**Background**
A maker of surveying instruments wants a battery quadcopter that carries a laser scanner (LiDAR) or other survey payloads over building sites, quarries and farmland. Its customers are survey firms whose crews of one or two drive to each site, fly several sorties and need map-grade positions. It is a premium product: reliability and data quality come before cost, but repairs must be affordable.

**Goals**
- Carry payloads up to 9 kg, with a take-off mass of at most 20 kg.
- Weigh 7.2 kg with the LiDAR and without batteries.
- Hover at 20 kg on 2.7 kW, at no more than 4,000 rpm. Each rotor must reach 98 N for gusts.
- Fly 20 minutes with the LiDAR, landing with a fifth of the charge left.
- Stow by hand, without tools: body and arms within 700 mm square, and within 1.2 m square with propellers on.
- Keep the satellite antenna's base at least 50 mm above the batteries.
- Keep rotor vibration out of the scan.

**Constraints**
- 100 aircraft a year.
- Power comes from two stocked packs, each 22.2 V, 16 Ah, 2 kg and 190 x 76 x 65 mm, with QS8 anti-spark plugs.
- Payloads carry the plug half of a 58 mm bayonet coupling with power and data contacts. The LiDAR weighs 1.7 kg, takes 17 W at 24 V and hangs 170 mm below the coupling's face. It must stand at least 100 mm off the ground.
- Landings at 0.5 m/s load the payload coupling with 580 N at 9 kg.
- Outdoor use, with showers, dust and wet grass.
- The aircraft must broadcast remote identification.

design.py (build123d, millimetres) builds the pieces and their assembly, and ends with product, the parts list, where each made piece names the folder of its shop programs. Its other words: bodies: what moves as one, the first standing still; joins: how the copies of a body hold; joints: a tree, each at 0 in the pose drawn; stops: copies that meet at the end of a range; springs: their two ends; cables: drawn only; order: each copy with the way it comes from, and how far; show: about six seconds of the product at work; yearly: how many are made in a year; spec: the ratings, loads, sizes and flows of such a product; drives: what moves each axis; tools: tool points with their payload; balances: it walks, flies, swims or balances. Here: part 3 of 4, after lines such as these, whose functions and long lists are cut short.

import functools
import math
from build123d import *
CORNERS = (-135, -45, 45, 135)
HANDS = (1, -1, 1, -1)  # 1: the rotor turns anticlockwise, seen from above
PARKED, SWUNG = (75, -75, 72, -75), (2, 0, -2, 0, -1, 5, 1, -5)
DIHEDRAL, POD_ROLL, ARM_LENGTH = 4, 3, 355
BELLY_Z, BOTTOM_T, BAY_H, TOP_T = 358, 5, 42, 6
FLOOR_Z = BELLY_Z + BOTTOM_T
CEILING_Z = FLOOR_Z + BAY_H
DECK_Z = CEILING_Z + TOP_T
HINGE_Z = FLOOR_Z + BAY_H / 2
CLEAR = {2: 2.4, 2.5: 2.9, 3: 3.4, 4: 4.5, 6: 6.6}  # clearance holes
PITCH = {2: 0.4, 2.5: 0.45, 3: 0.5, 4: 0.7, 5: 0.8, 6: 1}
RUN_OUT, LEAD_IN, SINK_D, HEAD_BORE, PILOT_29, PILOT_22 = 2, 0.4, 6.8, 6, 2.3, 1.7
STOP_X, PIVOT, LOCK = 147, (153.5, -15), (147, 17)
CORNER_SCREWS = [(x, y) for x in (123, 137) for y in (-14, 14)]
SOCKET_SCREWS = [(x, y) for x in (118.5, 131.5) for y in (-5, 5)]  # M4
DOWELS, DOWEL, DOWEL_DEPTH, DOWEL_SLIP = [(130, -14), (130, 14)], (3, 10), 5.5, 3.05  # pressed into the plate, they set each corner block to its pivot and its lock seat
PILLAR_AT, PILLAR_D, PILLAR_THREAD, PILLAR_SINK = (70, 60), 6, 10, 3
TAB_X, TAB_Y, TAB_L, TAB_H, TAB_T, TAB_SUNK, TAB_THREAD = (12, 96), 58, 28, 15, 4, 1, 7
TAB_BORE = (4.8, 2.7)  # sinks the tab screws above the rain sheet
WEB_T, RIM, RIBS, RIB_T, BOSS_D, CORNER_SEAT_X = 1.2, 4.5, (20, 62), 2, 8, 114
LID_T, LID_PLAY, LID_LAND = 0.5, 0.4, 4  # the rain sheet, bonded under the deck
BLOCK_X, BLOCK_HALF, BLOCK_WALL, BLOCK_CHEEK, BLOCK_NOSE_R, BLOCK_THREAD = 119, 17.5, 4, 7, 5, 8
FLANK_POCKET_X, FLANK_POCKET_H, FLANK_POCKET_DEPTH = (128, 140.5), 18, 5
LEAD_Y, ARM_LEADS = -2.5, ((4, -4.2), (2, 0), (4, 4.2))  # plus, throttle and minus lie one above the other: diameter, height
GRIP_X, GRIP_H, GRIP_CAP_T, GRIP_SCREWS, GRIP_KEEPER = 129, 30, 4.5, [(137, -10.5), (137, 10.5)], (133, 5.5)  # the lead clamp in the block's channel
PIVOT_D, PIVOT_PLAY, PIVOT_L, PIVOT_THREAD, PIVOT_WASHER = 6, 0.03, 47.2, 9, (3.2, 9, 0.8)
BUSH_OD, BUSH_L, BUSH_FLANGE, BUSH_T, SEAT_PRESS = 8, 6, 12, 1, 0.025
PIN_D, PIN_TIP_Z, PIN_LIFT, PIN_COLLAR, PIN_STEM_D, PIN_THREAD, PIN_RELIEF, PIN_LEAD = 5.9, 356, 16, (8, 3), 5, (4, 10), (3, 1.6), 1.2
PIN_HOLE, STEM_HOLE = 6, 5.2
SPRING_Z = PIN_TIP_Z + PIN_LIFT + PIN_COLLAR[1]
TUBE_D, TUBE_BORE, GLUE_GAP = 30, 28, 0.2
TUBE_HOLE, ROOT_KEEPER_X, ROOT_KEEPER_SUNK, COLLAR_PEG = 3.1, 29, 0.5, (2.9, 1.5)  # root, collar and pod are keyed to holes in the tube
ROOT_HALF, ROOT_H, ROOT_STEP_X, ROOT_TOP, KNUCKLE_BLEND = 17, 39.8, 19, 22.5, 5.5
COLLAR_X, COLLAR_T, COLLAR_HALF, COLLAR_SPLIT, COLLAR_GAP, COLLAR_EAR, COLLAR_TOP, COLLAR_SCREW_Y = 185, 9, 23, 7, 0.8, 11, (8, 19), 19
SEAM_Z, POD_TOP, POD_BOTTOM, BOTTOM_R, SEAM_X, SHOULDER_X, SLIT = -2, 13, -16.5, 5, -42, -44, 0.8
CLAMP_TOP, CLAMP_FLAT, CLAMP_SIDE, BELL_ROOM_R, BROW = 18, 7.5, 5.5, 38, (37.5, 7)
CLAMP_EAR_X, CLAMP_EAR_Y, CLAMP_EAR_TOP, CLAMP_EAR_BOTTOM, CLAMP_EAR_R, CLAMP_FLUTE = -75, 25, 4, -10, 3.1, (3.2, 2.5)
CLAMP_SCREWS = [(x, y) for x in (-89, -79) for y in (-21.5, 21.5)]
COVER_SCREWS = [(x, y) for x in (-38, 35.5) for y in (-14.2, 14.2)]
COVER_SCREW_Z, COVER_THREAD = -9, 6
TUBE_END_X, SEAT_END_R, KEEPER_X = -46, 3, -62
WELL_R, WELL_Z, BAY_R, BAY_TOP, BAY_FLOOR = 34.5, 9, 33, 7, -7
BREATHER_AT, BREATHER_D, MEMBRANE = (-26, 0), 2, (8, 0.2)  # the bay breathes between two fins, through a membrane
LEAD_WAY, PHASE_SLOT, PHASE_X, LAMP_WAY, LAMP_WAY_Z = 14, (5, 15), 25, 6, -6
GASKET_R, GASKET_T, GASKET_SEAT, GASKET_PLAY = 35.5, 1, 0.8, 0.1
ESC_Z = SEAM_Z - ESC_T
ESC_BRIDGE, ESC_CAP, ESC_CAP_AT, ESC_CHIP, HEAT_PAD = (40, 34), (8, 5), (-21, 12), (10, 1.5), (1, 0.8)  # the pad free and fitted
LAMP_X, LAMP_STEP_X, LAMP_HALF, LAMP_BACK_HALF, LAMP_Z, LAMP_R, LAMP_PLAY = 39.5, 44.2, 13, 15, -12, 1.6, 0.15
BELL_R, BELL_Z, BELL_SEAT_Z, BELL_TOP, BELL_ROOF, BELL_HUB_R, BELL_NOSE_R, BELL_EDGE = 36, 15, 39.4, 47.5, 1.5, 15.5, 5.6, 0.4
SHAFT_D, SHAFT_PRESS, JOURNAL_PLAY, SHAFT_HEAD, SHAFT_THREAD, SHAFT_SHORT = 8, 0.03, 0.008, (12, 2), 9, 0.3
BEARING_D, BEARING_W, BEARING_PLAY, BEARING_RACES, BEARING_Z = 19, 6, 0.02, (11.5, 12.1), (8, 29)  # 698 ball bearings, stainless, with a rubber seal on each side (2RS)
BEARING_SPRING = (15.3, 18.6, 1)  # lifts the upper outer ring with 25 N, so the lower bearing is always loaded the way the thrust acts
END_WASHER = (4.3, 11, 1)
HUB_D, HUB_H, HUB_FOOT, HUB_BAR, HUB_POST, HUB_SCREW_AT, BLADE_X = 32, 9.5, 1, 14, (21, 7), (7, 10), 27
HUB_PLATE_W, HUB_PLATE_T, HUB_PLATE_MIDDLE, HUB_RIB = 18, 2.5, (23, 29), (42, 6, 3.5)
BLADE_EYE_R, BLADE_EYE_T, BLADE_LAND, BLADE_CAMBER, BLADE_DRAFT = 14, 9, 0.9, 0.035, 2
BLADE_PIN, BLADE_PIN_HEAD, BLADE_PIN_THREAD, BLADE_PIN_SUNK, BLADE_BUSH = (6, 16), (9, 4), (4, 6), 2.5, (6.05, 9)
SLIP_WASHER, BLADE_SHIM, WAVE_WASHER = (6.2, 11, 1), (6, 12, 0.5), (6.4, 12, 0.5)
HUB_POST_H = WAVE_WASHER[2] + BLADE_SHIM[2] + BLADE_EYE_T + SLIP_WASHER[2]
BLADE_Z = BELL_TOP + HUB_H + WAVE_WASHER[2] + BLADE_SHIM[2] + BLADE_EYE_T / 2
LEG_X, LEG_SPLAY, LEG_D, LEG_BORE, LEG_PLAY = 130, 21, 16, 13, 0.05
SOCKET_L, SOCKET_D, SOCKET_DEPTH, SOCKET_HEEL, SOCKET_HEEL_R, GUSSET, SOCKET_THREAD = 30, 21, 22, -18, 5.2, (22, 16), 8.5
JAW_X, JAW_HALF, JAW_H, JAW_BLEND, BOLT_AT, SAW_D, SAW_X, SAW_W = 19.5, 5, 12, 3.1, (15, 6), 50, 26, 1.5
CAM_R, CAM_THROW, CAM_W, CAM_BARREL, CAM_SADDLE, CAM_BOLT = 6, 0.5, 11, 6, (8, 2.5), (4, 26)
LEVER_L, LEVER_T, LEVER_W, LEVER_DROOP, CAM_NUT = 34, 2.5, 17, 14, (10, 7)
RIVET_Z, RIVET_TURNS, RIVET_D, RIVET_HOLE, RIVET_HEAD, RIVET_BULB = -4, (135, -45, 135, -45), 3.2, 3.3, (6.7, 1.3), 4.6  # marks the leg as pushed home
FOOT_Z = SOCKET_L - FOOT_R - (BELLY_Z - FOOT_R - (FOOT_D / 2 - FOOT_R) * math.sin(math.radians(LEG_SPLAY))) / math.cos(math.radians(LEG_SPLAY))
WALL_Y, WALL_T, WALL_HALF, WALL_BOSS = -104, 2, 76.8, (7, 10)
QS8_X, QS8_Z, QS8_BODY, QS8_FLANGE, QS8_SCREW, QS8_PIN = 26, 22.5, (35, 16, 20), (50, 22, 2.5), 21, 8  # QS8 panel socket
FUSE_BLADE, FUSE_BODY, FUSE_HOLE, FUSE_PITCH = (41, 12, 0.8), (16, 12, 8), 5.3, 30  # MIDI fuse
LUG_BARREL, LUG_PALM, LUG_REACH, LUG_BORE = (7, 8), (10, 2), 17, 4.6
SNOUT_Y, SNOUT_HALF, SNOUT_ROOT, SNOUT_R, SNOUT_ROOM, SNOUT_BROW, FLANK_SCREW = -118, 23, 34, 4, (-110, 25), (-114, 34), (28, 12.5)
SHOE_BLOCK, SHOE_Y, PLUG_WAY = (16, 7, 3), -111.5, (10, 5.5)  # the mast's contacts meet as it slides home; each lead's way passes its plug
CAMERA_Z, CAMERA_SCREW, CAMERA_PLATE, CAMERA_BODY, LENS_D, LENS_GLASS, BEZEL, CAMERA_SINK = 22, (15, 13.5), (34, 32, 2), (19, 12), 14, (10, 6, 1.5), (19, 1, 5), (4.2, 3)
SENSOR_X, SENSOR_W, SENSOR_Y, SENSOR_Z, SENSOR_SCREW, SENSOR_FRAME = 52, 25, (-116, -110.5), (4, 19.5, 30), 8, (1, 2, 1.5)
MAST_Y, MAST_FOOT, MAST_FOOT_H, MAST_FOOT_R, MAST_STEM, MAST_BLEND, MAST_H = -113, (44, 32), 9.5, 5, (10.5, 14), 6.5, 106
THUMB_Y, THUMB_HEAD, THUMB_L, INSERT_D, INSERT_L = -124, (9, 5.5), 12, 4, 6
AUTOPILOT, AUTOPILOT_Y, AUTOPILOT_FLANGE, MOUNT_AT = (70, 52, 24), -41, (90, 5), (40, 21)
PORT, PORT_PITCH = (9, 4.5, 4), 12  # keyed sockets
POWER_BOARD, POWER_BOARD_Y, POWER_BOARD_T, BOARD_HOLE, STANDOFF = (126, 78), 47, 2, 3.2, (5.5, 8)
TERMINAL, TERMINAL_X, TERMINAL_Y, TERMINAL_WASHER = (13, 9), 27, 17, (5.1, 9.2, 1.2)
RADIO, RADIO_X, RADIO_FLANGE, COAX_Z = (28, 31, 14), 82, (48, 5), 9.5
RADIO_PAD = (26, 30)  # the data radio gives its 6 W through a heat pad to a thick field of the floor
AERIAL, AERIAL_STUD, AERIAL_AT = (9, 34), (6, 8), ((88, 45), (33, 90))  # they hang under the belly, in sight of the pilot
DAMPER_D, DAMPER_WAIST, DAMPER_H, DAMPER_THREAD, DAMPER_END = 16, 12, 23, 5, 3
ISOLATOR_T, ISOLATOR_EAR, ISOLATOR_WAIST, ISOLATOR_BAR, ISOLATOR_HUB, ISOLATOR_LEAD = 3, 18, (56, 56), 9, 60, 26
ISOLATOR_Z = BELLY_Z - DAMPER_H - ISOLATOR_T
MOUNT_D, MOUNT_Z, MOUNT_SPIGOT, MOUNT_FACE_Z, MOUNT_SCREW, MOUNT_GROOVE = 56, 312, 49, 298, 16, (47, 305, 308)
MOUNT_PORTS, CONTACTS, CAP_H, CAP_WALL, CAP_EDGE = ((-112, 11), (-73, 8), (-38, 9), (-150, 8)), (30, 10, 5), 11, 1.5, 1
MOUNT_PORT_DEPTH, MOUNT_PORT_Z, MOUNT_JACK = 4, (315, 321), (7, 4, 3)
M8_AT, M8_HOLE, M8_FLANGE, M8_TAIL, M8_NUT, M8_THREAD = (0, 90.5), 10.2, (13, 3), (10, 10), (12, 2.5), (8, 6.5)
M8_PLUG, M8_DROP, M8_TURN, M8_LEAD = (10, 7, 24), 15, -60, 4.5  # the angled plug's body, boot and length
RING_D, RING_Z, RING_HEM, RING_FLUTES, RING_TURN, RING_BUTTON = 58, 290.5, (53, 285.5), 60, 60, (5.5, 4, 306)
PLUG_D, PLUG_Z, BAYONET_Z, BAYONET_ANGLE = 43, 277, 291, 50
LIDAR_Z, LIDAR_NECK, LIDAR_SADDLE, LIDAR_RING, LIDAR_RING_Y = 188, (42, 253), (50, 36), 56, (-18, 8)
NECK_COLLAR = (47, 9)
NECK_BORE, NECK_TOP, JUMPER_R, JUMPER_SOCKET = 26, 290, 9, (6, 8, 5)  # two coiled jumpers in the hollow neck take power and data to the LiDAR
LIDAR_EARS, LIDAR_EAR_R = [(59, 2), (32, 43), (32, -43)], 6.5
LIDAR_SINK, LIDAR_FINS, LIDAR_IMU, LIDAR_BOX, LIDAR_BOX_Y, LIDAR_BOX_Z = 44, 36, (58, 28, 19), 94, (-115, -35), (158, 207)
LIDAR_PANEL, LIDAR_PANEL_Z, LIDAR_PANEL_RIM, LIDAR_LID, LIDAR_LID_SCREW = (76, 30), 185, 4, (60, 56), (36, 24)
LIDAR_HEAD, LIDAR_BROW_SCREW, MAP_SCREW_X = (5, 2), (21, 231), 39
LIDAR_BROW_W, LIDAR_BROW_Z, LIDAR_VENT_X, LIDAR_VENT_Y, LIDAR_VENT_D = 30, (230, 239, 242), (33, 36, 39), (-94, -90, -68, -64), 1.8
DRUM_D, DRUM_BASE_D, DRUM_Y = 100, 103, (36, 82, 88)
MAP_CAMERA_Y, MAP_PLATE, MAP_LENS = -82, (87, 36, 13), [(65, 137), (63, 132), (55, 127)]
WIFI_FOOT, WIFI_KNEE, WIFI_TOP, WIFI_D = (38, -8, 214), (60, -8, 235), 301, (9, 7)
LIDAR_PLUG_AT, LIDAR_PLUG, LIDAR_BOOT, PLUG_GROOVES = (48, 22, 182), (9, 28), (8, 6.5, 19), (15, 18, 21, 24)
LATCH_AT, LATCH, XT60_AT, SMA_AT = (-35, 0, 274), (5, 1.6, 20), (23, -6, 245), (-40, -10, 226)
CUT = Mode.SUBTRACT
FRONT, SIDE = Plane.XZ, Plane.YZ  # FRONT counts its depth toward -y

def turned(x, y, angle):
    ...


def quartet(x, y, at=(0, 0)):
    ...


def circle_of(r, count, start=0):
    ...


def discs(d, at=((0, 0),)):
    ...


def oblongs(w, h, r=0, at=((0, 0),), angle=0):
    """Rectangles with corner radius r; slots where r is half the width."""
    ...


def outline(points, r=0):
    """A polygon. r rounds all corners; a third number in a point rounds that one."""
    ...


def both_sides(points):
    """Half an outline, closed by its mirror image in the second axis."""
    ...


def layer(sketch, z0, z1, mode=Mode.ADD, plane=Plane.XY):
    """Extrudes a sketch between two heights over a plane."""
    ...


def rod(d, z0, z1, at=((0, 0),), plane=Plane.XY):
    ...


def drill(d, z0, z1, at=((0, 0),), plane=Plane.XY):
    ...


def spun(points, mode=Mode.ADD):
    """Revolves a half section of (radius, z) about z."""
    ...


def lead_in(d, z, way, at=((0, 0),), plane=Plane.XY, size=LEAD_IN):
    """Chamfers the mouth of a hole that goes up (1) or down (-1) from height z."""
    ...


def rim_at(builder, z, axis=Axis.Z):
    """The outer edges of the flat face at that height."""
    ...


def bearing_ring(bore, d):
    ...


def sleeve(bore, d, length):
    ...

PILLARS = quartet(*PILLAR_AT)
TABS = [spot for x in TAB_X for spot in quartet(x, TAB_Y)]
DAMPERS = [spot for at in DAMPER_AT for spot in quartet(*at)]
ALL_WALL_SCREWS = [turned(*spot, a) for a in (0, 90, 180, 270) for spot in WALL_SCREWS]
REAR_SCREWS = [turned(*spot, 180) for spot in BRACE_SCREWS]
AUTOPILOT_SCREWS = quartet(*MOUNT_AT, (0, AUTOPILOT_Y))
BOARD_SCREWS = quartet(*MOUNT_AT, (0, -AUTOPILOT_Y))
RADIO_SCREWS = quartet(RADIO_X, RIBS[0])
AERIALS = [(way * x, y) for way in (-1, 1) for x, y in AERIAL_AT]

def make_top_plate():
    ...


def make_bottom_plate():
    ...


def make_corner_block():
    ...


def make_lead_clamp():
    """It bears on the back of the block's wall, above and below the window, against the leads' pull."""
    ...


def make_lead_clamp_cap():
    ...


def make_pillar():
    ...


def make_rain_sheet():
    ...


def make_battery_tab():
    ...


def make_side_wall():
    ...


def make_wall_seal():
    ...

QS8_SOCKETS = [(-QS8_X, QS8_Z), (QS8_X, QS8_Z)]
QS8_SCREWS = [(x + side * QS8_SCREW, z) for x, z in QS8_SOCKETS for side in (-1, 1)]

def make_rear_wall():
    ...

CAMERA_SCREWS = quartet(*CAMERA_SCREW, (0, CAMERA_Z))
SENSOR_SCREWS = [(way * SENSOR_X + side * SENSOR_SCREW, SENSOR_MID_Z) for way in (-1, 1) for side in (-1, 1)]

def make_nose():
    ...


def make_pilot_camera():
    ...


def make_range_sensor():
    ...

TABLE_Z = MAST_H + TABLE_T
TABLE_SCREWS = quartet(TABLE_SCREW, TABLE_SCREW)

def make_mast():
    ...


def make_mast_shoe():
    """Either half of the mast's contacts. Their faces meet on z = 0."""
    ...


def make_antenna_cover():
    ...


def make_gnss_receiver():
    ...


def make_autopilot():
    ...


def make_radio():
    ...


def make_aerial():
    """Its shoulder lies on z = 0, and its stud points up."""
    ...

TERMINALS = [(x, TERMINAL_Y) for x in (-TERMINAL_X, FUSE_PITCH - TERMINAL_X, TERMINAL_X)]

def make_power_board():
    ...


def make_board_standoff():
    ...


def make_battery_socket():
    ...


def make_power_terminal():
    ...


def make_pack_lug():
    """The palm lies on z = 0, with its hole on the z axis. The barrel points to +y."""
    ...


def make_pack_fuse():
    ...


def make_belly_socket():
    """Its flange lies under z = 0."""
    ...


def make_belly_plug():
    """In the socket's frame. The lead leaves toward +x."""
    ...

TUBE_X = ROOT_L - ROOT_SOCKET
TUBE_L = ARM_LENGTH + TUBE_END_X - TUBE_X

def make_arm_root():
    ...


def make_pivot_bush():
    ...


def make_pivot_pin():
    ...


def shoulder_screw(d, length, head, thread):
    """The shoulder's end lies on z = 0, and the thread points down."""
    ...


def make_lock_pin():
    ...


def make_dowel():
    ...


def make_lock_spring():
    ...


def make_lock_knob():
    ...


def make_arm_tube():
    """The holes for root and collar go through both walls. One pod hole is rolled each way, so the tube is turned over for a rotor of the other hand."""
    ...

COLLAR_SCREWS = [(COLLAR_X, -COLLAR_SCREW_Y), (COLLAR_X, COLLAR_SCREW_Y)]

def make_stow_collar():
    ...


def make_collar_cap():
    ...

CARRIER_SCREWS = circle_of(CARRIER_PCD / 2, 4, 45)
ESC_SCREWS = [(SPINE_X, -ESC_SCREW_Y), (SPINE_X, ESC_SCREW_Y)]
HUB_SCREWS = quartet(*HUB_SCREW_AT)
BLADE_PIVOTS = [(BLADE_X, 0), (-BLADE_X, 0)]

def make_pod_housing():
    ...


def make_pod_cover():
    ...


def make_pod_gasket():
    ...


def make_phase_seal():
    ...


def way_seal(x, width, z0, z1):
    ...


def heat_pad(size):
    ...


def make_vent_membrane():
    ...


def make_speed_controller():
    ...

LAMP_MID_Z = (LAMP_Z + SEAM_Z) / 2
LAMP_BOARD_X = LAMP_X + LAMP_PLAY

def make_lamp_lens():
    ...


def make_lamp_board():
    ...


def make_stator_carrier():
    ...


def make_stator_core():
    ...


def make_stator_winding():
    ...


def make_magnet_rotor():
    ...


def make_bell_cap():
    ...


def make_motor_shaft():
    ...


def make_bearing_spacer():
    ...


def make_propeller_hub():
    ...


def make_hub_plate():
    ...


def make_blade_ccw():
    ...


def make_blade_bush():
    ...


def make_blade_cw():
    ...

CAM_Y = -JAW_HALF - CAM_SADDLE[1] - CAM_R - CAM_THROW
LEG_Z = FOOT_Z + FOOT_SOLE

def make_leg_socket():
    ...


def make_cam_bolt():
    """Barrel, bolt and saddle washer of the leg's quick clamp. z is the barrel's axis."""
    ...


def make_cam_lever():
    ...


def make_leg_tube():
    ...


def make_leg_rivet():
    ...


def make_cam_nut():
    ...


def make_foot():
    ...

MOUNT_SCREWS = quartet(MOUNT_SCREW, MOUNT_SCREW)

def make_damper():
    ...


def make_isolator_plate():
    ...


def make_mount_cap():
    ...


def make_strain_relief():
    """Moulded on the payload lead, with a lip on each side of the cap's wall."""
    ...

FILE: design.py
def bayonet(r0, r1, start):
    with BuildSketch() as s:
        for k in range(3):
            add(outline([(0, 0), *[turned(2 * r1, 0, start + 120 * k + way * BAYONET_ANGLE / 2) for way in (-1, 1)]]))
        Circle(r1, mode=Mode.INTERSECT)
        Circle(r0, mode=CUT)
    return s.sketch


def make_mount_socket():
    r, spigot, (groove, z0, z1) = MOUNT_D / 2, MOUNT_SPIGOT / 2, MOUNT_GROOVE
    with BuildPart() as p:
        spun([(0, MOUNT_FACE_Z), (spigot, MOUNT_FACE_Z), (spigot, z0), (groove / 2, z0), (groove / 2, z1), (spigot, z1), (spigot, MOUNT_Z), (r, MOUNT_Z), (r, ISOLATOR_Z), (0, ISOLATOR_Z)])
        layer(oblongs(CONTACTS[0] + 0.1, CONTACTS[1] + 0.1, 2), MOUNT_FACE_Z, MOUNT_FACE_Z + CONTACTS[2], CUT)
        drill(ISOLATOR_LEAD + 8, MOUNT_Z, ISOLATOR_Z)
        layer(oblongs(*PORT[:2]), MOUNT_Z - PORT[2], MOUNT_Z, CUT)  # the payload lead's keyed socket
        for angle, width in MOUNT_PORTS:
            layer(oblongs(2 * MOUNT_PORT_DEPTH, width, 0, [turned(r, 0, angle)], angle), *MOUNT_PORT_Z, CUT)
        drill(3, ISOLATOR_Z - 8, ISOLATOR_Z, MOUNT_SCREWS)
    return p.part


def make_mount_jack():
    (wide, high, deep), back, middle = MOUNT_JACK, MOUNT_D / 2 - MOUNT_PORT_DEPTH, [(0, sum(MOUNT_PORT_Z) / 2)]
    with BuildPart() as p:
        layer(oblongs(wide, high, 1, middle), back, back + deep, plane=SIDE)
        layer(oblongs(wide - 2, high - 2.6, 0, middle), back + 1, back + deep, CUT, SIDE)
    return p.part


def make_mount_ring():
    r, bore, (groove, z0, z1) = RING_D / 2, MOUNT_SPIGOT / 2 + 0.05, MOUNT_GROOVE
    with BuildPart() as p:
        spun([(bore, RING_HEM[1]), (RING_HEM[0] / 2, RING_HEM[1]), (RING_HEM[0] / 2 + 0.5, RING_Z), (r, RING_Z + 1), (r, MOUNT_Z - 0.2), (bore, MOUNT_Z - 0.2),
              (bore, z1 - 0.1), (groove / 2 + 0.1, z1 - 0.1), (groove / 2 + 0.1, z0), (bore, z0)])
        layer(oblongs(0.4, 0.4, 0, [Rot(0, 0, 360 * k / RING_FLUTES) * Pos(r, 0) * Rot(0, 0, 45) for k in range(RING_FLUTES)]), RING_Z, MOUNT_Z - 2, CUT)  # knurl
        layer(bayonet(PLUG_D / 2 + 0.2, bore + 0.5, 90), RING_HEM[1], BAYONET_Z)
        rod(RING_BUTTON[0], -r - RING_BUTTON[1], 1 - r, [(0, RING_BUTTON[2])], SIDE)  # frees the ring's catch
    return p.part


NECK_SIDES = [Rot(0, 0, a) * Pos(0, 0, LIDAR_NECK[1] + NECK_COLLAR[1] / 2) * SIDE.location for a in (-90, 30, 150)]
JUMPER_SOCKETS = [(-JUMPER_R, 0), (JUMPER_R, 0)]


def make_payload_plug():
    with BuildPart() as p:
        rod(PLUG_D, PLUG_Z, MOUNT_FACE_Z)
        layer(bayonet(PLUG_D / 2 - 1, MOUNT_SPIGOT / 2 - 0.2, 90), BAYONET_Z, MOUNT_FACE_Z)
        layer(oblongs(*CONTACTS[:2], 2), MOUNT_FACE_Z, MOUNT_FACE_Z + CONTACTS[2] - 0.2)
        rod(LIDAR_NECK[0], LIDAR_NECK[1], PLUG_Z)
        layer(oblongs(LIDAR_NECK[0] + 6, 12, 2), PLUG_Z - 9, PLUG_Z)
        drill(NECK_BORE, LIDAR_NECK[1], NECK_TOP)
        lead_in(NECK_BORE, LIDAR_NECK[1], 1)
        layer(oblongs(*JUMPER_SOCKET[:2], 0, JUMPER_SOCKETS), NECK_TOP - JUMPER_SOCKET[2], NECK_TOP)  # outlets for power and data
        for side in NECK_SIDES:
            drill(3, LIDAR_NECK[0] / 2 - 7, LIDAR_NECK[0] / 2, plane=Plane(side))
    return p.part


def make_lidar_saddle():
    with BuildPart() as p:
        layer(oblongs(*LIDAR_SADDLE, 5, [(0, -2)]), LIDAR_Z + LIDAR_RING - 7, LIDAR_NECK[1])
        rod(NECK_COLLAR[0], LIDAR_NECK[1] - 2, LIDAR_NECK[1] + NECK_COLLAR[1])
        drill(LIDAR_NECK[0] + 0.1, LIDAR_NECK[1], PLUG_Z)
        layer(oblongs(*JUMPER_SOCKET[:2], 0, JUMPER_SOCKETS), LIDAR_NECK[1], LIDAR_NECK[1] + JUMPER_SOCKET[2])  # inlets for power and data
        for side in NECK_SIDES:
            drill(CLEAR[3], LIDAR_NECK[0] / 2 - 1, NECK_COLLAR[0], plane=Plane(side))
        drill(2 * LIDAR_RING, -LIDAR_SADDLE[1], LIDAR_SADDLE[1], [(0, LIDAR_Z)], FRONT)
    return p.part


def make_payload_latch():
    """A plunger with a pull ring."""
    (d, wire, ring), (x, y, z) = LATCH, LATCH_AT
    with BuildPart() as p:
        rod(d, x + d, -LIDAR_NECK[0] / 2 - 3, [(y, z)], SIDE)
        rod(d - 1.5, x - wire, x + d, [(y, z)], SIDE)
        with Locations(Pos(x, y, z - (ring - wire) / 2) * SIDE.location):
            Torus((ring - wire) / 2, wire / 2)
    return p.part


LIDAR_BOLTS = [(way * x, LIDAR_Z + z) for x, z in LIDAR_EARS for way in (-1, 1)]
BROW_SCREWS = [(way * LIDAR_BROW_SCREW[0], LIDAR_BROW_SCREW[1]) for way in (-1, 1)]
MAP_SCREWS = [(way * MAP_SCREW_X, LIDAR_BOX_Z[0] - MAP_PLATE[2] / 2) for way in (-1, 1)]


def make_case_screw():
    """The head of a screw in the LiDAR's case"""
    with BuildPart() as p:
        rod(LIDAR_HEAD[0], 0, LIDAR_HEAD[1])
        with BuildSketch(Plane.XY.offset(1)):
            RegularPolygon(LIDAR_HEAD[0] / 4, 6, major_radius=False)
        extrude(amount=LIDAR_HEAD[1], mode=CUT)
    return p.part


def make_lidar_body():
    centre, (front, back), (low, high) = [(0, LIDAR_Z)], LIDAR_BOX_Y, LIDAR_BOX_Z
    brow_y, (sill, eaves, ridge) = LIDAR_RING_Y[0] + 4, LIDAR_BROW_Z
    with BuildSketch() as flange:
        add(discs(2 * LIDAR_RING, centre) + discs(2 * LIDAR_EAR_R, LIDAR_BOLTS))
        fillet([v for v in flange.vertices() if min(math.dist((v.X, v.Y), bolt) for bolt in LIDAR_BOLTS) < LIDAR_EAR_R + 0.1 and abs(math.dist((v.X, v.Y), centre[0]) - LIDAR_RING) < 0.01], LIDAR_EAR_R)
    with BuildPart() as p:
        rod(2 * LIDAR_RING, -LIDAR_RING_Y[1], -LIDAR_RING_Y[0], centre, FRONT)
        chamfer(rim_at(p, LIDAR_RING_Y[0], Axis.Y), 4)
        layer(flange.sketch, -LIDAR_RING_Y[1], 0, plane=FRONT)
        drill(HEAD_BORE + 1, 0, -LIDAR_RING_Y[0], LIDAR_BOLTS, FRONT)
        rod(BOSS_D, -LIDAR_RING_Y[0], -back, BROW_SCREWS, FRONT)
        layer(outline([(brow_y, ridge), (back, eaves, 4), (back, sill), (brow_y, sill)]), -LIDAR_BROW_W / 2, LIDAR_BROW_W / 2, plane=SIDE)
        rod(2 * LIDAR_SINK - 10, -LIDAR_RING_Y[0], -back, centre, FRONT)
        layer(oblongs(12, 2, 0, [Pos(0, LIDAR_Z) * Rot(0, 0, 360 * k / LIDAR_FINS) * Pos(LIDAR_SINK - 2, 0) for k in range(LIDAR_FINS)]), -LIDAR_RING_Y[0], -back, plane=FRONT)
        layer(outline(both_sides([(LIDAR_BOX / 2, back), (LIDAR_BOX / 2, front + 6), (LIDAR_BOX / 2 - 6, front)])), low, high)
        layer(oblongs(*LIDAR_PANEL, 1, [(0, LIDAR_PANEL_Z)]), -front - 2, -front, CUT, FRONT)
        layer(oblongs(*[side - 2 * LIDAR_PANEL_RIM for side in LIDAR_PANEL], 0.5, [(0, LIDAR_PANEL_Z)]), -front - 2, -front - 0.5, plane=FRONT)
        layer(oblongs(*LIDAR_LID, 4, [(0, (front + back) / 2 - 4)]), high - 1, high, CUT)
        layer(oblongs(2, LIDAR_LID[1] - 10, 1, [(5 * k, (front + back) / 2 - 4) for k in range(-4, 5)]), high - 2.5, high, CUT)
        lid_screws = quartet(*LIDAR_LID_SCREW, (0, (front + back) / 2 - 4))
        drill(HEAD_BORE, high - 1.5, high, lid_screws)
        rod(HEAD_BORE - 2, high - 1.5, high - 0.3, lid_screws)
        drill(LIDAR_VENT_D, high - 2, high, [(way * x, y) for way in (-1, 1) for x in LIDAR_VENT_X for y in LIDAR_VENT_Y])
        layer(outline(both_sides([(LIDAR_IMU[0] / 2, high - 3), (LIDAR_IMU[0] / 2, high + LIDAR_IMU[2] - 8), (LIDAR_IMU[0] / 2 - 8, high + LIDAR_IMU[2])])), -LIDAR_RING_Y[0], LIDAR_IMU[1] - LIDAR_RING_Y[0], plane=FRONT)
        layer(oblongs(*MAP_PLATE[:2], 3, [(0, MAP_CAMERA_Y)]), low - MAP_PLATE[2], low)
        rod(MAP_LENS[0][0], MAP_LENS[0][1], low, [(0, MAP_CAMERA_Y)])
    return p.part


def make_lidar_lens():
    (_, top), (ring, step), (hood, end) = MAP_LENS
    with BuildPart() as p:
        spun([(0, top), (ring / 2, top), (ring / 2, step, 1), (hood / 2, step), (hood / 2, end, 1), (hood / 2 - 5, end), (hood / 2 - 12, step), (0, step - 2)])
    return p.part


def make_scanner_base():
    with BuildPart() as p:
        rod(DRUM_BASE_D, LIDAR_RING_Y[1], DRUM_Y[0])
        chamfer(rim_at(p, DRUM_Y[0]), 1.5)
    return p.part


def make_scanner_window():
    with BuildPart() as p:
        rod(DRUM_D, *DRUM_Y[:2])
    return p.part


def make_scanner_lid():
    with BuildPart() as p:
        rod(DRUM_BASE_D - 1, *DRUM_Y[1:])
        fillet(rim_at(p, DRUM_Y[2]), 3)
    return p.part


def make_lidar_aerial():
    foot, knee = Vector(WIFI_FOOT), Vector(WIFI_KNEE)
    with BuildPart() as p:
        with Locations(knee + (2, 0, -3)):
            Cone(WIFI_D[0] / 2 + 0.3, WIFI_D[1] / 2, WIFI_TOP - knee.Z + 3, align=(Align.CENTER, Align.CENTER, Align.MIN))
        fillet(rim_at(p, WIFI_TOP), 2.5)
        rod(WIFI_D[0], 0, (knee - foot).length, plane=Plane(foot, z_dir=knee - foot))
        drill(2 * LIDAR_RING, -LIDAR_SADDLE[1], LIDAR_SADDLE[1], [(0, LIDAR_Z)], FRONT)
    return p.part


def make_scanner_plug():
    with BuildPart() as p:
        rod(LIDAR_PLUG[0], LIDAR_PLUG_AT[0], LIDAR_PLUG_AT[0] + LIDAR_PLUG[1], [LIDAR_PLUG_AT[1:]], SIDE)
        for x in PLUG_GROOVES:
            layer(discs(LIDAR_PLUG[0] + 1, [LIDAR_PLUG_AT[1:]]) - discs(LIDAR_PLUG[0] - 1, [LIDAR_PLUG_AT[1:]]), LIDAR_PLUG_AT[0] + x, LIDAR_PLUG_AT[0] + x + 1, CUT, SIDE)
        drill(DRUM_BASE_D, -DRUM_Y[0], 0, [(0, LIDAR_Z)], FRONT)
    return p.part


def make_plug_boot():
    with BuildPart() as p:
        spun([(0, 0), (LIDAR_BOOT[0] / 2, 0), (LIDAR_BOOT[1] / 2, LIDAR_BOOT[2]), (0, LIDAR_BOOT[2])])
    return p.part


def make_lidar_power_socket():
    """For a supply on the bench; it stays empty in flight."""
    with BuildPart() as p:
        layer(oblongs(16, 8, 2, [XT60_AT[1:]]), LIDAR_SADDLE[0] / 2, LIDAR_SADDLE[0] / 2 + 4, plane=SIDE)
    return p.part


def make_lidar_sma():
    way = Vector(SMA_AT[0], 0, SMA_AT[2] - LIDAR_Z)
    with BuildPart() as p:
        rod(8, LIDAR_RING - 2, LIDAR_RING + 5, plane=Plane((0, SMA_AT[1], LIDAR_Z), z_dir=way))
        drill(2 * LIDAR_RING, -LIDAR_SADDLE[1], LIDAR_SADDLE[1], [(0, LIDAR_Z)], FRONT)
    return p.part


# ---------------------------------------------------------------- Standard parts
CAP_HEADS, BUTTON_HEADS, PAN_HEADS, NUTS = {2: 3.8, 2.5: 4.5, 3: 5.5, 4: 7}, {3: (5.7, 1.65), 4: (7.6, 2.2), 5: (9.5, 2.75)}, {2.2: (4.2, 1.8), 2.9: (5.5, 2.4)}, {6: (10, 3)}


@functools.cache
def screw(kind, d, length):
    """The head bears on z = 0 and the shank points down; countersunk and set screws end flush there."""
    r = d / 2
    if kind == "cap":
        head = [(r, 0), (CAP_HEADS[d] / 2, 0), (CAP_HEADS[d] / 2, 0.9 * d), (CAP_HEADS[d] / 2 - 0.1 * d, d)]
    elif kind in ("button", "pan"):
        wide, high = (BUTTON_HEADS if kind == "button" else PAN_HEADS)[d]
        head = [(r, 0), (wide / 2, 0), (wide / 2, 0.3 * high), (0.38 * wide, 0.75 * high), (0.25 * wide, high)]
    else:
        head = [(r, -0.62 * d), (1.12 * d, 0)] if kind == "sunk" else [(r, 0)]
    tip = 0.8 * d if kind == "pan" else 0.12 * d
    with BuildPart() as p:
        spun([(0, -length), (0.1 * d if kind == "pan" else r - tip, -length), (r, tip - length), *head, (0, head[-1][1])])
        with BuildSketch(Plane.XY.offset(head[-1][1])):
            RegularPolygon({"cap": 0.4, "set": 0.25}.get(kind, 0.32) * d, 6, major_radius=False)
        extrude(amount=-0.4 * d, mode=CUT)
    return p.part


def thin_nut(d, size=None):
    flats, high = size or NUTS[d]
    with BuildPart() as p:
        with BuildSketch():
            RegularPolygon(flats / 2, 6, major_radius=False)
        extrude(amount=high)
        drill(d, 0, high)
    return p.part


def make_thumb_screw():
    with BuildPart() as p:
        rod(THUMB_HEAD[0], 0, THUMB_HEAD[1])
        drill(0.8, 0, THUMB_HEAD[1], circle_of(THUMB_HEAD[0] / 2, 16))
        rod(3, -THUMB_L, 0)
    return p.part


# ---------------------------------------------------------------- Places
OVER = Rot(180, 0, 0)
CORNER = [Rot(0, 0, a) for a in CORNERS]
ARM = [c * Pos(STOP_X, 0, HINGE_Z) * Rot(0, -DIHEDRAL, 0) for c in CORNER]
POD = [arm * Pos(ARM_LENGTH, 0, 0) * Rot(hand * POD_ROLL, 0, 0) for arm, hand in zip(ARM, HANDS)]
ROTOR = [pod * Rot(0, 0, a) for pod, a in zip(POD, PARKED)]
BLADE = [ROTOR[k // 2] * Rot(0, 0, 180 * k) * Pos(BLADE_X, 0, BLADE_Z) * Rot(0, 0, a) for k, a in enumerate(SWUNG)]
LEG = [c * Pos(LEG_X, 0, BELLY_Z) * Rot(0, -LEG_SPLAY, 0) * Pos(0, 0, -SOCKET_L) for c in CORNER]
LEG_TUBE = [leg * Rot(0, 0, a) for leg, a in zip(LEG, RIVET_TURNS)]
CAM = [leg * Pos(BOLT_AT[0], CAM_Y, BOLT_AT[1]) * Rot(0, -LEVER_DROOP, 0) for leg in LEG]
BAY, MAST, HERE = Pos(0, 0, FLOOR_Z), Pos(0, MAST_Y, DECK_Z), [Location()]
REAR = Rot(0, 0, 180) * BAY
WALLS = [Rot(0, 0, a) * BAY for a in (0, 90, 180, 270)]
BOARD_TOP = FLOOR_Z + STANDOFF[1] + POWER_BOARD_T
TERMINAL_TOP = BOARD_TOP + TERMINAL[1]
LUGS = [Pos(*TERMINALS[0], TERMINAL_TOP + FUSE_BLADE[2]), Pos(*TERMINALS[2], TERMINAL_TOP)]
TERMINAL_SEATS = [LUGS[0] * Pos(0, 0, LUG_PALM[1]), Pos(*TERMINALS[1], TERMINAL_TOP + FUSE_BLADE[2]), LUGS[1] * Pos(0, 0, LUG_PALM[1])]
HINGE = [c * Pos(STOP_X, 0, HINGE_Z) for c in CORNER]
BELLY_SOCKET, CAP = Pos(*M8_AT, BELLY_Z), Pos(0, 0, ISOLATOR_Z + ISOLATOR_T)
BELLY_PLUG = BELLY_SOCKET * Rot(0, 0, M8_TURN)
GRIP = [c * Pos(0, 0, HINGE_Z) for c in CORNER]
SCANNER_PLUG_END = Pos(LIDAR_PLUG_AT[0] + LIDAR_PLUG[1], *LIDAR_PLUG_AT[1:]) * SIDE.location
CASE_SCREWS = [FRONT.location * Pos(*spot, depth) for spots, depth in ((LIDAR_BOLTS, 0), (BROW_SCREWS, -LIDAR_BOX_Y[1]), (MAP_SCREWS, MAP_PLATE[1] / 2 - MAP_CAMERA_Y)) for spot in spots]
DRUM = Pos(0, 0, LIDAR_Z) * Rot(-90, 0, 0)
LAMP = Plane((LAMP_BOARD_X, 0, LAMP_MID_Z), x_dir=(0, 1, 0), z_dir=(1, 0, 0)).location


def copies(piece, frames, spots=((0, 0),), z=0, turn=Location()):
    return [frame * Pos(x, y, z) * turn * piece for frame in frames for x, y in spots]


if __name__ == "__main__":
    hub_plate_z, eye_face = BELL_TOP + HUB_H + HUB_POST_H, BLADE_EYE_T / 2
    bush, radio, shoe, cap3x12, button3x8 = make_pivot_bush(), make_radio(), make_mast_shoe(), screw("cap", 3, 12), screw("button", 3, 8)
    bearings = [pod * Pos(0, 0, z) for pod in POD for z in BEARING_Z]
    assembly = Compound(children=[
        Pos(0, 0, BELLY_Z) * make_bottom_plate(),  # Bottom plate-1
        Pos(0, 0, CEILING_Z) * make_top_plate(),  # Top plate-1
        *copies(make_corner_block(), CORNER, z=FLOOR_Z),  # Corner block
        *copies(make_dowel(), CORNER, DOWELS, FLOOR_Z + DOWEL_DEPTH - DOWEL[1]),  # Block dowel
        *copies(cap3x12, CORNER, CORNER_SCREWS, BELLY_Z, OVER),  # Lower corner screw, thread lock
        *copies(screw("sunk", 3, 12), CORNER, CORNER_SCREWS, DECK_Z),  # Upper corner screw, thread lock
        *copies(sleeve(PIN_HOLE, BUSH_OD + SEAT_PRESS, BOTTOM_T), CORNER, [LOCK], BELLY_Z),  # Lock seat
        *copies(make_lead_clamp(), GRIP),  # Lead clamp
        *copies(make_lead_clamp_cap(), GRIP),  # Lead clamp cap
        *copies(screw("pan", 2.9, 13), [grip * FRONT.location for grip in GRIP], GRIP_SCREWS, GRIP_CAP_T - LEAD_Y),  # Lead clamp screw
        *copies(screw("pan", 2.9, 9.5), [grip * FRONT.location for grip in GRIP], [GRIP_KEEPER], FLANK_POCKET_DEPTH - BLOCK_HALF, OVER),  # Flank screw
        *copies(make_pillar(), HERE, PILLARS, FLOOR_Z),  # Pillar
        *copies(cap3x12, HERE, PILLARS, BELLY_Z, OVER),  # Lower pillar screw, thread lock
        *copies(cap3x12, HERE, PILLARS, DECK_Z - PILLAR_SINK),  # Upper pillar screw, thread lock
        Pos(0, 0, CEILING_Z - LID_T) * make_rain_sheet(),  # Rain sheet-1
        *copies(make_battery_tab(), HERE, TABS, DECK_Z - TAB_SUNK, SIDE.offset(-TAB_T / 2).location),  # Battery tab
        *copies(screw("cap", 2.5, 8), HERE, TABS, CEILING_Z + TAB_BORE[1], OVER),  # Tab screw, thread lock
        *copies(make_side_wall(), [Rot(0, 0, a) * BAY for a in (-90, 90)]),  # Side wall
        REAR * make_rear_wall(),  # Rear wall-1
        BAY * make_nose(),  # Nose-1
        *copies(screw("pan", 2.9, 13), HERE, ALL_WALL_SCREWS + REAR_SCREWS, BELLY_Z, OVER),  # Wall screw
        *copies(make_wall_seal(), WALLS, z=BAY_H - LID_T),  # Wall seal
        *copies(make_battery_socket(), [REAR * FRONT.location], QS8_SOCKETS, -WALL_Y),  # Battery socket
        *copies(screw("pan", 2.9, 9.5), [REAR * FRONT.location], QS8_SCREWS, QS8_FLANGE[2] - WALL_Y),  # Battery socket screw
        *copies(make_power_terminal(), HERE, TERMINALS, BOARD_TOP),  # Power terminal
        Pos(FUSE_PITCH / 2 - TERMINAL_X, TERMINAL_Y, TERMINAL_TOP) * make_pack_fuse(),  # Pack fuse-1
        *copies(make_pack_lug(), LUGS),  # Pack lug
        *copies(sleeve(*TERMINAL_WASHER), TERMINAL_SEATS),  # Terminal washer
        *copies(screw("button", 5, 10), TERMINAL_SEATS, z=TERMINAL_WASHER[2]),  # Terminal screw
        BAY * make_pilot_camera(),  # Pilot camera-1
        *copies(screw("cap", 2, 8), [BAY * FRONT.location], CAMERA_SCREWS, -SNOUT_Y - CAMERA_SINK[1]),  # Camera screw, thread lock
        *copies(make_range_sensor(), [BAY], [(-SENSOR_X, 0), (SENSOR_X, 0)]),  # Range sensor
        *copies(screw("cap", 2, 10), [BAY * FRONT.location], SENSOR_SCREWS, -WALL_Y - WALL_T, OVER),  # Sensor screw, thread lock
        Pos(0, SHOE_Y, DECK_Z) * OVER * shoe,  # Seat contacts-1
        MAST * make_mast(),  # Mast-1
        Pos(0, SHOE_Y, DECK_Z) * shoe,  # Mast contacts-1
        Pos(0, THUMB_Y, DECK_Z) * OVER * sleeve(3, INSERT_D, -INSERT_L),  # Mast insert-1
        Pos(0, THUMB_Y, CEILING_Z) * OVER * make_thumb_screw(),  # Mast thumb screw-1
        MAST * Pos(0, 0, TABLE_Z) * make_gnss_receiver(),  # GNSS receiver-1
        MAST * Pos(0, 0, TABLE_Z) * make_antenna_cover(),  # Antenna cover-1
        *copies(screw("pan", 2.2, 9.5), [MAST], TABLE_SCREWS, TABLE_Z - 3, OVER),  # Antenna screw
        Pos(0, AUTOPILOT_Y, FLOOR_Z) * make_autopilot(),  # Flight controller-1
        Pos(-RADIO_X, 0, FLOOR_Z - HEAT_PAD[1]) * heat_pad(RADIO_PAD),  # Radio heat pad-1
        Pos(-RADIO_X, 0, FLOOR_Z) * radio,  # Data radio-1
        Pos(RADIO_X, 0, FLOOR_Z) * radio,  # Remote ID module-1
        *copies(screw("button", 3, 10), HERE, AUTOPILOT_SCREWS + RADIO_SCREWS, BELLY_Z, OVER),  # Avionics screw, thread lock
        *copies(make_aerial(), HERE, AERIALS, BELLY_Z),  # Aerial
        *copies(thin_nut(AERIAL_STUD[0]), HERE, AERIALS, BELLY_Z + WEB_T),  # Aerial nut, thread lock
        *copies(make_board_standoff(), HERE, BOARD_SCREWS, FLOOR_Z),  # Board standoff
        *copies(button3x8, HERE, BOARD_SCREWS, BELLY_Z, OVER),  # Standoff screw, thread lock

        Pos(0, POWER_BOARD_Y, FLOOR_Z + STANDOFF[1]) * make_power_board(),  # Power board-1
        *copies(screw("button", 3, 6), HERE, BOARD_SCREWS, BOARD_TOP),  # Board screw, thread lock
        BELLY_SOCKET * make_belly_socket(),  # Belly socket-1
        BELLY_SOCKET * Pos(0, 0, WEB_T) * thin_nut(M8_TAIL[0], M8_NUT),  # Belly socket nut, thread lock-1
        BELLY_PLUG * make_belly_plug(),  # Belly plug-1
        CAP * make_strain_relief(),  # Strain relief-1
        *copies(make_lock_pin(), CORNER, [LOCK], PIN_TIP_Z),  # Lock pin
        *copies(make_lock_spring(), CORNER, [LOCK], SPRING_Z),  # Lock spring
        *copies(make_lock_knob(), CORNER, [LOCK], DECK_Z),  # Lock knob, thread lock
        *copies(make_pivot_pin(), CORNER, [PIVOT], BELLY_Z),  # Pivot pin
        *copies(sleeve(*PIVOT_WASHER), CORNER, [PIVOT], BELLY_Z, OVER),  # Pivot washer
        *copies(button3x8, CORNER, [PIVOT], BELLY_Z - PIVOT_WASHER[2], OVER),  # Pivot screw, thread lock
        *copies(make_arm_root(), ARM),  # Arm root
        *copies(bush, [c * Pos(*PIVOT, HINGE_Z) * turn for c in CORNER for turn in (Location(), OVER)], z=ROOT_H / 2),  # Pivot bush
        *copies(make_arm_tube(), [arm * Rot(90 - 90 * hand, 0, 0) for arm, hand in zip(ARM, HANDS)], [(TUBE_X, 0)]),  # Arm tube
        *copies(screw("set", 3, 8), HINGE, [(ROOT_KEEPER_X, 0)], ROOT_KEEPER_SUNK - ROOT_H / 2, OVER),  # Root keeper screw, thread lock
        *copies(make_stow_collar(), ARM),  # Stow collar
        *copies(make_collar_cap(), ARM),  # Collar cap
        *copies(screw("pan", 2.9, 13), ARM, COLLAR_SCREWS, COLLAR_EAR),  # Collar screw
        *copies(make_pod_housing(), POD),  # Pod housing
        *copies(make_pod_cover(), POD),  # Pod cover
        *copies(cap3x12, POD, CLAMP_SCREWS, CLAMP_EAR_TOP),  # Clamp screw, thread lock
        *copies(cap3x12, POD, COVER_SCREWS, COVER_SCREW_Z, OVER),  # Cover screw, thread lock
        *copies(screw("set", 3, 4), POD, [(KEEPER_X, 0)], CLAMP_TOP),  # Tube keeper screw, thread lock
        *copies(make_pod_gasket(), POD, z=SEAM_Z - GASKET_SEAT),  # Pod gasket
        *copies(make_phase_seal(), POD),  # Phase lead sealant
        *copies(way_seal(SEAM_X + 2, LEAD_WAY, SEAM_Z, BAY_TOP), POD),  # Arm lead sealant
        *copies(way_seal(LAMP_X, LAMP_WAY, LAMP_WAY_Z, SEAM_Z - GASKET_SEAT), POD),  # Lamp lead sealant
        *copies(heat_pad(ESC_BRIDGE), POD, z=BAY_FLOOR),  # Heat pad
        *copies(make_vent_membrane(), POD, [BREATHER_AT], BAY_FLOOR),  # Vent membrane
        *copies(make_speed_controller(), POD),  # Speed controller
        *copies(screw("cap", 2.5, 6), POD, ESC_SCREWS, ESC_Z, OVER),  # Controller screw, thread lock
        *copies(make_lamp_lens(), POD),  # Lamp lens
        *copies(make_lamp_board(), POD, turn=LAMP),  # Lamp board
        *copies(make_stator_carrier(), POD),  # Stator carrier
        *copies(screw("button", 3, 6), POD, CARRIER_SCREWS, BAY_TOP, OVER),  # Carrier screw, thread lock
        *copies(make_stator_core(), POD),  # Motor stator
        *copies(make_stator_winding(), POD),  # Motor winding
        *copies(bearing_ring(BEARING_RACES[1], BEARING_D), bearings),  # Bearing outer ring
        *copies(bearing_ring(SHAFT_D, BEARING_RACES[0]), bearings),  # Bearing inner ring
        *copies(sleeve(*BEARING_SPRING), POD, z=BEARING_Z[1] - BEARING_SPRING[2]),  # Bearing wave washer
        *copies(make_magnet_rotor(), ROTOR),  # Motor rotor
        *copies(make_bell_cap(), ROTOR),  # Bell cap
        *copies(make_motor_shaft(), ROTOR),  # Motor shaft
        *copies(make_bearing_spacer(), ROTOR, z=BEARING_Z[0] + BEARING_W),  # Bearing spacer
        *copies(sleeve(*END_WASHER), ROTOR, z=BEARING_Z[0], turn=OVER),  # Shaft washer
        *copies(screw("button", 4, 8), ROTOR, z=BEARING_Z[0] - END_WASHER[2], turn=OVER),  # Shaft screw, thread lock
        *copies(make_propeller_hub(), ROTOR, z=BELL_TOP),  # Propeller hub
        *copies(make_hub_plate(), ROTOR, z=hub_plate_z),  # Hub plate
        *copies(screw("cap", 3, 30), ROTOR, HUB_SCREWS, hub_plate_z + HUB_PLATE_T),  # Hub screw, thread lock
        *copies(shoulder_screw(*BLADE_PIN, BLADE_PIN_HEAD, BLADE_PIN_THREAD), ROTOR, BLADE_PIVOTS, BELL_TOP + HUB_H - BLADE_PIN_SUNK),  # Blade bolt, thread lock
        *copies(sleeve(*WAVE_WASHER), BLADE, z=-eye_face - BLADE_SHIM[2] - WAVE_WASHER[2]),  # Wave washer
        *copies(sleeve(*BLADE_SHIM), BLADE, z=-eye_face - BLADE_SHIM[2]),  # Blade shim
        *copies(sleeve(*SLIP_WASHER), BLADE, z=eye_face),  # Blade washer
        *copies(make_blade_bush(), BLADE),  # Blade bush
        *copies(make_blade_ccw(), [b for k, b in enumerate(BLADE) if HANDS[k // 2] > 0]),  # Propeller blade CCW
        *copies(make_blade_cw(), [b for k, b in enumerate(BLADE) if HANDS[k // 2] < 0]),  # Propeller blade CW
        *copies(make_leg_socket(), LEG),  # Leg socket
        *copies(screw("cap", 4, 12), CORNER, SOCKET_SCREWS, FLOOR_Z),  # Socket screw, thread lock
        *copies(make_cam_bolt(), CAM),  # Cam bolt
        *copies(make_cam_lever(), CAM),  # Cam lever
        *copies(make_cam_nut(), [leg * FRONT.location for leg in LEG], [BOLT_AT], -JAW_HALF, OVER),  # Cam nut
        *copies(make_leg_tube(), LEG_TUBE),  # Leg tube
        *copies(make_leg_rivet(), [leg * SIDE.location for leg in LEG_TUBE], [(0, RIVET_Z)], LEG_D / 2),  # Leg rivet
        *copies(make_foot(), LEG, z=FOOT_Z),  # Foot
        *copies(make_damper(), HERE, DAMPERS, BELLY_Z - DAMPER_H),  # Damper, thread lock
        Pos(0, 0, ISOLATOR_Z) * make_isolator_plate(),  # Isolator plate-1
        *copies(button3x8, HERE, DAMPERS, ISOLATOR_Z, OVER),  # Damper screw, thread lock
        CAP * make_mount_cap(),  # Mount cap-1
        *copies(screw("button", 3, 20), HERE, MOUNT_SCREWS, ISOLATOR_Z + ISOLATOR_T + CAP_H),  # Mount screw, thread lock
        make_mount_socket(),  # Mount socket-1
        *copies(make_mount_jack(), [Rot(0, 0, angle) for angle, _ in MOUNT_PORTS]),  # Mount jack
        make_mount_ring(),  # Mount ring-1
        make_payload_plug(),  # Payload plug-1
        make_payload_latch(),  # Payload latch-1
        make_lidar_saddle(),  # LiDAR saddle-1
        *copies(button3x8, NECK_SIDES, z=NECK_COLLAR[0] / 2),  # Payload screw, thread lock
        make_lidar_body(),  # LiDAR body-1
        *copies(make_case_screw(), CASE_SCREWS),  # LiDAR case screw
        Pos(0, MAP_CAMERA_Y, 0) * make_lidar_lens(),  # Mapping lens-1
        DRUM * make_scanner_base(),  # LiDAR drum base-1
        DRUM * make_scanner_window(),  # LiDAR drum window-1
        DRUM * make_scanner_lid(),  # LiDAR drum lid-1
        make_lidar_aerial(),  # Payload aerial-1
        make_scanner_plug(),  # Payload drum plug-1
        SCANNER_PLUG_END * make_plug_boot(),  # Payload plug boot-1
        make_lidar_power_socket(),  # Payload power socket-1
        make_lidar_sma(),  # Payload SMA socket-1
    ])


# ---------------------------------------------------------------- Product
UP, DOWN, OUT, IN, AHEAD, BEHIND = (0, 0, 1), (0, 0, -1), (1, 0, 0), (-1, 0, 0), (0, -1, 0), (0, 1, 0)
FOUR = range(4)


def spot(frame, x=0, y=0, z=0):
    return [round(v, 3) for v in (frame * Pos(x, y, z)).position]


def way(frame, direction):
    return [round(v, 5) for v in Plane(frame).from_local_coords(direction) - frame.position]


def of(k, *pieces):
    """The copies at corner k. A piece with several at each corner is given as (name, how many)."""
    counted = [(p, 1) if isinstance(p, str) else p for p in pieces]
    return [f"{name}-{k * n + i + 1}" for name, n in counted for i in range(n)]


def every(name, count):
    return of(0, (name, count))


def blades(k):
    return of(k // 2, ("Propeller blade CCW" if HANDS[k] > 0 else "Propeller blade CW", 2))


def made(name, material, finish, **more):
    return {name: {"folder": name.lower().replace(" ", "_"), "material": material, "finish": finish, **more}}


def unit(what, material, finish, grams, **more):
    return {"bought": what, "material": material, "finish": finish, "grams": grams, **more}


def thread(male, d, start, end, pitch=None):
    return {"male": male, "d": d, "pitch": pitch or PITCH[d], "from": list(start), "to": list(end)}


ALU, ANODISED, BLACK, STEEL = "aluminium 6061-T6", "black anodised", "#1c1c1e plastic", "stainless steel"
MOTOR = "brushless outrunner motor 6218 kit, 170 KV, 24 slots, 28 poles, 44 V 1800 W: "
BEARING, CLAMP = "BEARING 698", "quick-release cam lever M4"
SHOE_PAIR = "sealed slide-on contact pair, 6 ways, gold plated, with leads and plugs"
PAYLOAD_LEAD = "moulded lead, 8 cores, 4.5 mm, with a keyed plug for the quick release: "
MOUNT, LIDAR = "payload quick release 58 mm, bayonet ring with catch, 24 V contacts", "LiDAR payload with mapping camera, 9 to 45 V 17 W"
BRIGHT_SCREWS = {"Clamp screw, thread lock": "ISO4762 M3x12", "Collar screw": "TAPPING 2.9x13", "Terminal screw": "ISO7380 M5x10", "Aerial nut, thread lock": "ISO4035 M6",
                 "Lead clamp screw": "TAPPING 2.9x13", "Socket screw, thread lock": "ISO4762 M4x12", "Carrier screw, thread lock": "ISO7380 M3x6",
                 "Shaft screw, thread lock": "ISO7380 M4x8", "Controller screw, thread lock": "ISO4762 M2.5x6", "Board screw, thread lock": "ISO7380 M3x6", "Tab screw, thread lock": "ISO4762 M2.5x8",
                 "Sensor screw, thread lock": "ISO4762 M2x10", "Antenna screw": "TAPPING 2.2x9.5", "Payload screw, thread lock": "ISO7380 M3x8"}
BLACK_SCREWS = {"Lower corner screw, thread lock": "ISO4762 M3x12", "Upper corner screw, thread lock": "ISO10642 M3x12", "Lower pillar screw, thread lock": "ISO4762 M3x12", "Upper pillar screw, thread lock": "ISO4762 M3x12",
                "Wall screw": "TAPPING 2.9x13", "Battery socket screw": "TAPPING 2.9x9.5", "Camera screw, thread lock": "ISO4762 M2x8", "Cover screw, thread lock": "ISO4762 M3x12",
                "Tube keeper screw, thread lock": "ISO4026 M3x4", "Damper screw, thread lock": "ISO7380 M3x8", "Mount screw, thread lock": "ISO7380 M3x20",
                "Pivot screw, thread lock": "ISO7380 M3x8", "Root keeper screw, thread lock": "ISO4026 M3x8", "Avionics screw, thread lock": "ISO7380 M3x10", "Standoff screw, thread lock": "ISO7380 M3x8",
                "Hub screw, thread lock": "ISO4762 M3x30", "Flank screw": "TAPPING 2.9x9.5"}
RADIO_THREADS = [thread(False, 3, (0, y, 0), (0, y, RADIO_FLANGE[1])) for y in (-RIBS[0], RIBS[0])]

pieces = {
    **{k: v for name in ("Bottom plate", "Top plate", "Corner block", "Pillar", "Battery tab", "Arm root", "Pod housing", "Pod cover", "Bell cap", "Propeller hub", "Hub plate", "Leg socket",
                           "Stator carrier", "Bearing spacer", "Mount cap")
       for k, v in made(name, ALU, ANODISED).items()},
    **made("Isolator plate", "aluminium 7075-T6", ANODISED),
    **made("Motor shaft", "stainless steel 420", STEEL),
    **made("Pivot pin", "stainless steel 420", STEEL),
    **made("Lock pin", "stainless steel 420", STEEL, threads=[thread(True, 4, (0, 0, DECK_Z - PIN_TIP_Z + PIN_RELIEF[1]), (0, 0, DECK_Z - PIN_TIP_Z + PIN_THREAD[1]))]),
    **made("Lock spring", "stainless steel 304", STEEL),
    **made("Rain sheet", "PET", BLACK),
    **{k: v for name in ("Side wall", "Rear wall", "Stow collar", "Collar cap", "Lead clamp", "Lead clamp cap") for k, v in made(name, "PA12", BLACK).items()},
    **made("Nose", "PA12", "#2c2d30 plastic"),
    **made("Mast", "PA12", "#6f747a plastic"),
    **made("Antenna cover", "PA12", "#0b46b4 plastic"),
    **made("Lamp lens", "PC", "clear"),
    **made("Pod gasket", "rubber EPDM", "black rubber"),
    **made("Foot", "rubber EPDM", "#2e2e2e rubber"),
    **made("Propeller blade CCW", "PEEK-CF30", "#333333 plastic"),
    **made("Propeller blade CW", "PEEK-CF30", "#333333 plastic"),
    **made("Power board", "FR4", "green"),
    **made("Lamp board", "FR4", "white"),
    **{name: {"bought": size, "material": "stainless steel A2", "finish": STEEL} for name, size in BRIGHT_SCREWS.items()},
    **{name: {"bought": size, "material": "stainless steel A2", "finish": "blackened steel"} for name, size in BLACK_SCREWS.items()},
    "Blade washer": unit("plastic thrust washer 6.2 x 11 x 1", "filled pa6 with solid lubricant", "dark grey plastic", 0.09),
    "Blade bush": unit("knurled insert bush 6 x 9 x 9, for moulding in", "phosphor bronze", "bronze", 2.8),
    "Blade shim": unit("shim ring 6 x 12 x 0.5, stainless, DIN 988", STEEL, STEEL, 0.33),
    "Wave washer": unit("light wave spring washer 6.4 x 12, strip 0.15, free height 1.2, 25 N at 0.5", "stainless spring steel", STEEL, 0.1),
    "Block dowel": {"bought": "ISO2338 3x10", "material": "stainless steel A2", "finish": STEEL},
    "Wall seal": unit("self-adhesive closed-cell EPDM foam tape 6 x 3", "foam", "black rubber", 0.4),
    "Mast insert": {"bought": "INSERT M3x6"},
    **{name: {"bought": BEARING, "material": "stainless steel 440C, sealed on both sides (2RS)"} for name in ("Bearing outer ring", "Bearing inner ring")},
    "Bearing wave washer": unit("wave spring washer for a 19 mm bearing, 18.6 x 15.3 x 0.25, 25 N", "stainless spring steel", STEEL, 0.17),
    **{name: unit("neutral-cure silicone sealant", "silicone", "black rubber", grams) for name, grams in (("Phase lead sealant", 0.1), ("Arm lead sealant", 0.8), ("Lamp lead sealant", 0.1))},
    "Heat pad": unit("self-adhesive thermal gap pad 40 x 34 x 1, 3 W/mK", "silicone", "grey rubber", 3.5),
    "Radio heat pad": unit("self-adhesive thermal gap pad 26 x 30 x 1, 3 W/mK", "silicone", "grey rubber", 2),
    "Vent membrane": unit("self-adhesive waterproof vent membrane 8 mm, IP67", "expanded PTFE", "white plastic", 0.02),
    "Pack fuse": unit("MIDI bolt-down fuse 125 A 58 V, M5", "tinned copper in a nylon body", "tin", 4),
    "Pack lug": unit("crimped tube lug 10 mm2, M5", "copper, tinned", "tin", 3.5),
    "Power terminal": unit("circuit board power terminal M5, 13 x 13 x 9, 16 pins, 200 A", "brass, tinned", "tin", 11, threads=[thread(False, 5, (0, 0, 0), (0, 0, TERMINAL[1]))]),
    "Terminal washer": unit("spring lock washer M5, DIN 127 B, 5.1 x 9.2 x 1.2", "stainless spring steel", STEEL, 0.4),
    "Leg rivet": unit("blind rivet 3.2 x 6, dome, stainless, grip 0.5 to 3", STEEL, STEEL, 0.5, set=True),
    "Cam nut": unit("knurled nut M4 with nylon insert, 10 x 7", "aluminium", ANODISED, 1.2, threads=[thread(False, 4, (0, 0, 0), (0, 0, CAM_NUT[1]))]),
    "Pivot washer": unit("large washer ISO7093 M3, 9 x 0.8", STEEL, "blackened steel", 0.35),
    "Shaft washer": unit("washer 4.3 x 11 x 1", STEEL, STEEL, 0.6),
    "Arm tube": unit(f"woven carbon fibre tube {TUBE_D} x {TUBE_BORE} x {TUBE_L}, cut and drilled", "carbon fibre laminate", "#262626 plastic", 40),
    "Leg tube": unit(f"woven carbon fibre tube {LEG_D} x {LEG_BORE} x {SOCKET_DEPTH - LEG_Z:.0f}, cut and drilled", "carbon fibre laminate", "#2b2b2b plastic", 39),
    "Lock seat": unit("hardened locating bush 6 x 8 r6 x 5", "hardened stainless steel", STEEL, 1),
    "Lock knob, thread lock": unit("ball knob 18 mm with neck, M4", "phenolic", BLACK, 4.5, threads=[thread(False, 4, (0, 0, 0), (0, 0, PIN_THREAD[1] + 2))]),
    "Pivot bush": unit("flanged plain bush 6 x 8 x 6, flange 12, plastic", "filled pa6 with solid lubricant", "dark grey plastic", 0.28),
    "Blade bolt, thread lock": unit("shoulder screw 6 x 16, M4, hardened stainless", "hardened stainless steel", "blackened steel", 5.8, threads=[thread(True, 4, (0, 0, 0), (0, 0, -BLADE_PIN_THREAD[1]))]),
    "Mast thumb screw": unit("knurled thumb screw M3 x 12, head 9 x 5.5", STEEL, STEEL, 3.2, threads=[thread(True, 3, (0, 0, 0), (0, 0, -THUMB_L))]),
    "Board standoff": unit("hexagon standoff M3 x 8, female-female, 5.5 across flats, aluminium", "aluminium", "aluminium", 0.45, threads=[thread(False, 3, (0, 0, 0), (0, 0, STANDOFF[1]))]),
    "Belly socket": unit("M8 panel socket, 8 poles, A-coded, 30 V 1.5 A, IP67, M10 x 0.75 tail, with leads and keyed plugs", "plated brass", "nickel", 5,
                         threads=[thread(True, M8_TAIL[0], (0, 0, 0), (0, 0, M8_TAIL[1]), 0.75), thread(False, M8_THREAD[0], (0, 0, -M8_FLANGE[1]), (0, 0, M8_THREAD[1] + 1 - M8_FLANGE[1]), 1)]),
    "Belly socket nut, thread lock": unit("panel nut M10 x 0.75, 12 across flats, 2.5 high", "plated brass", "nickel", 1, threads=[thread(False, M8_TAIL[0], (0, 0, 0), (0, 0, M8_NUT[1]), 0.75)]),
    "Belly plug": unit(PAYLOAD_LEAD + "angled M8 plug, A-coded, 30 V 1.5 A, IP67", "polyurethane on plated brass", BLACK, 6,
                       threads=[thread(True, M8_THREAD[0], (0, 0, -M8_FLANGE[1]), (0, 0, M8_THREAD[1] - M8_FLANGE[1]), 1)]),
    "Strain relief": unit(PAYLOAD_LEAD + "slide-in strain relief", "rubber", "black rubber", 0.3),
    "Cam bolt": unit(CLAMP, STEEL, STEEL, 5, threads=[thread(True, 4, (0, 10, 0), (0, CAM_BOLT[1], 0))]),
    "Cam lever": unit(CLAMP, "aluminium", ANODISED, 4.6),
    "Damper, thread lock": unit("silicone vibration damper 16 x 23, M3 stud and tapped hole, fail-safe core", "silicone on aluminium end plates", "#252527 plastic", 5,
                   threads=[thread(True, 3, (0, 0, DAMPER_H), (0, 0, DAMPER_H + DAMPER_THREAD)), thread(False, 3, (0, 0, 0), (0, 0, DAMPER_THREAD + 1))]),
    "Motor stator": unit(MOTOR + "wound stator", "laminated silicon steel", "steel", 150),
    "Motor winding": unit(MOTOR + "wound stator", "varnished copper", "copper", 70),
    "Motor rotor": unit(MOTOR + "magnet rotor", "steel ring with neodymium magnets", "#232325 paint", 115),
    "Speed controller": unit("sensorless FOC speed controller board, 14S 80 A, with lamp output", "potted circuit board", "#1d3b2a plastic", 32),
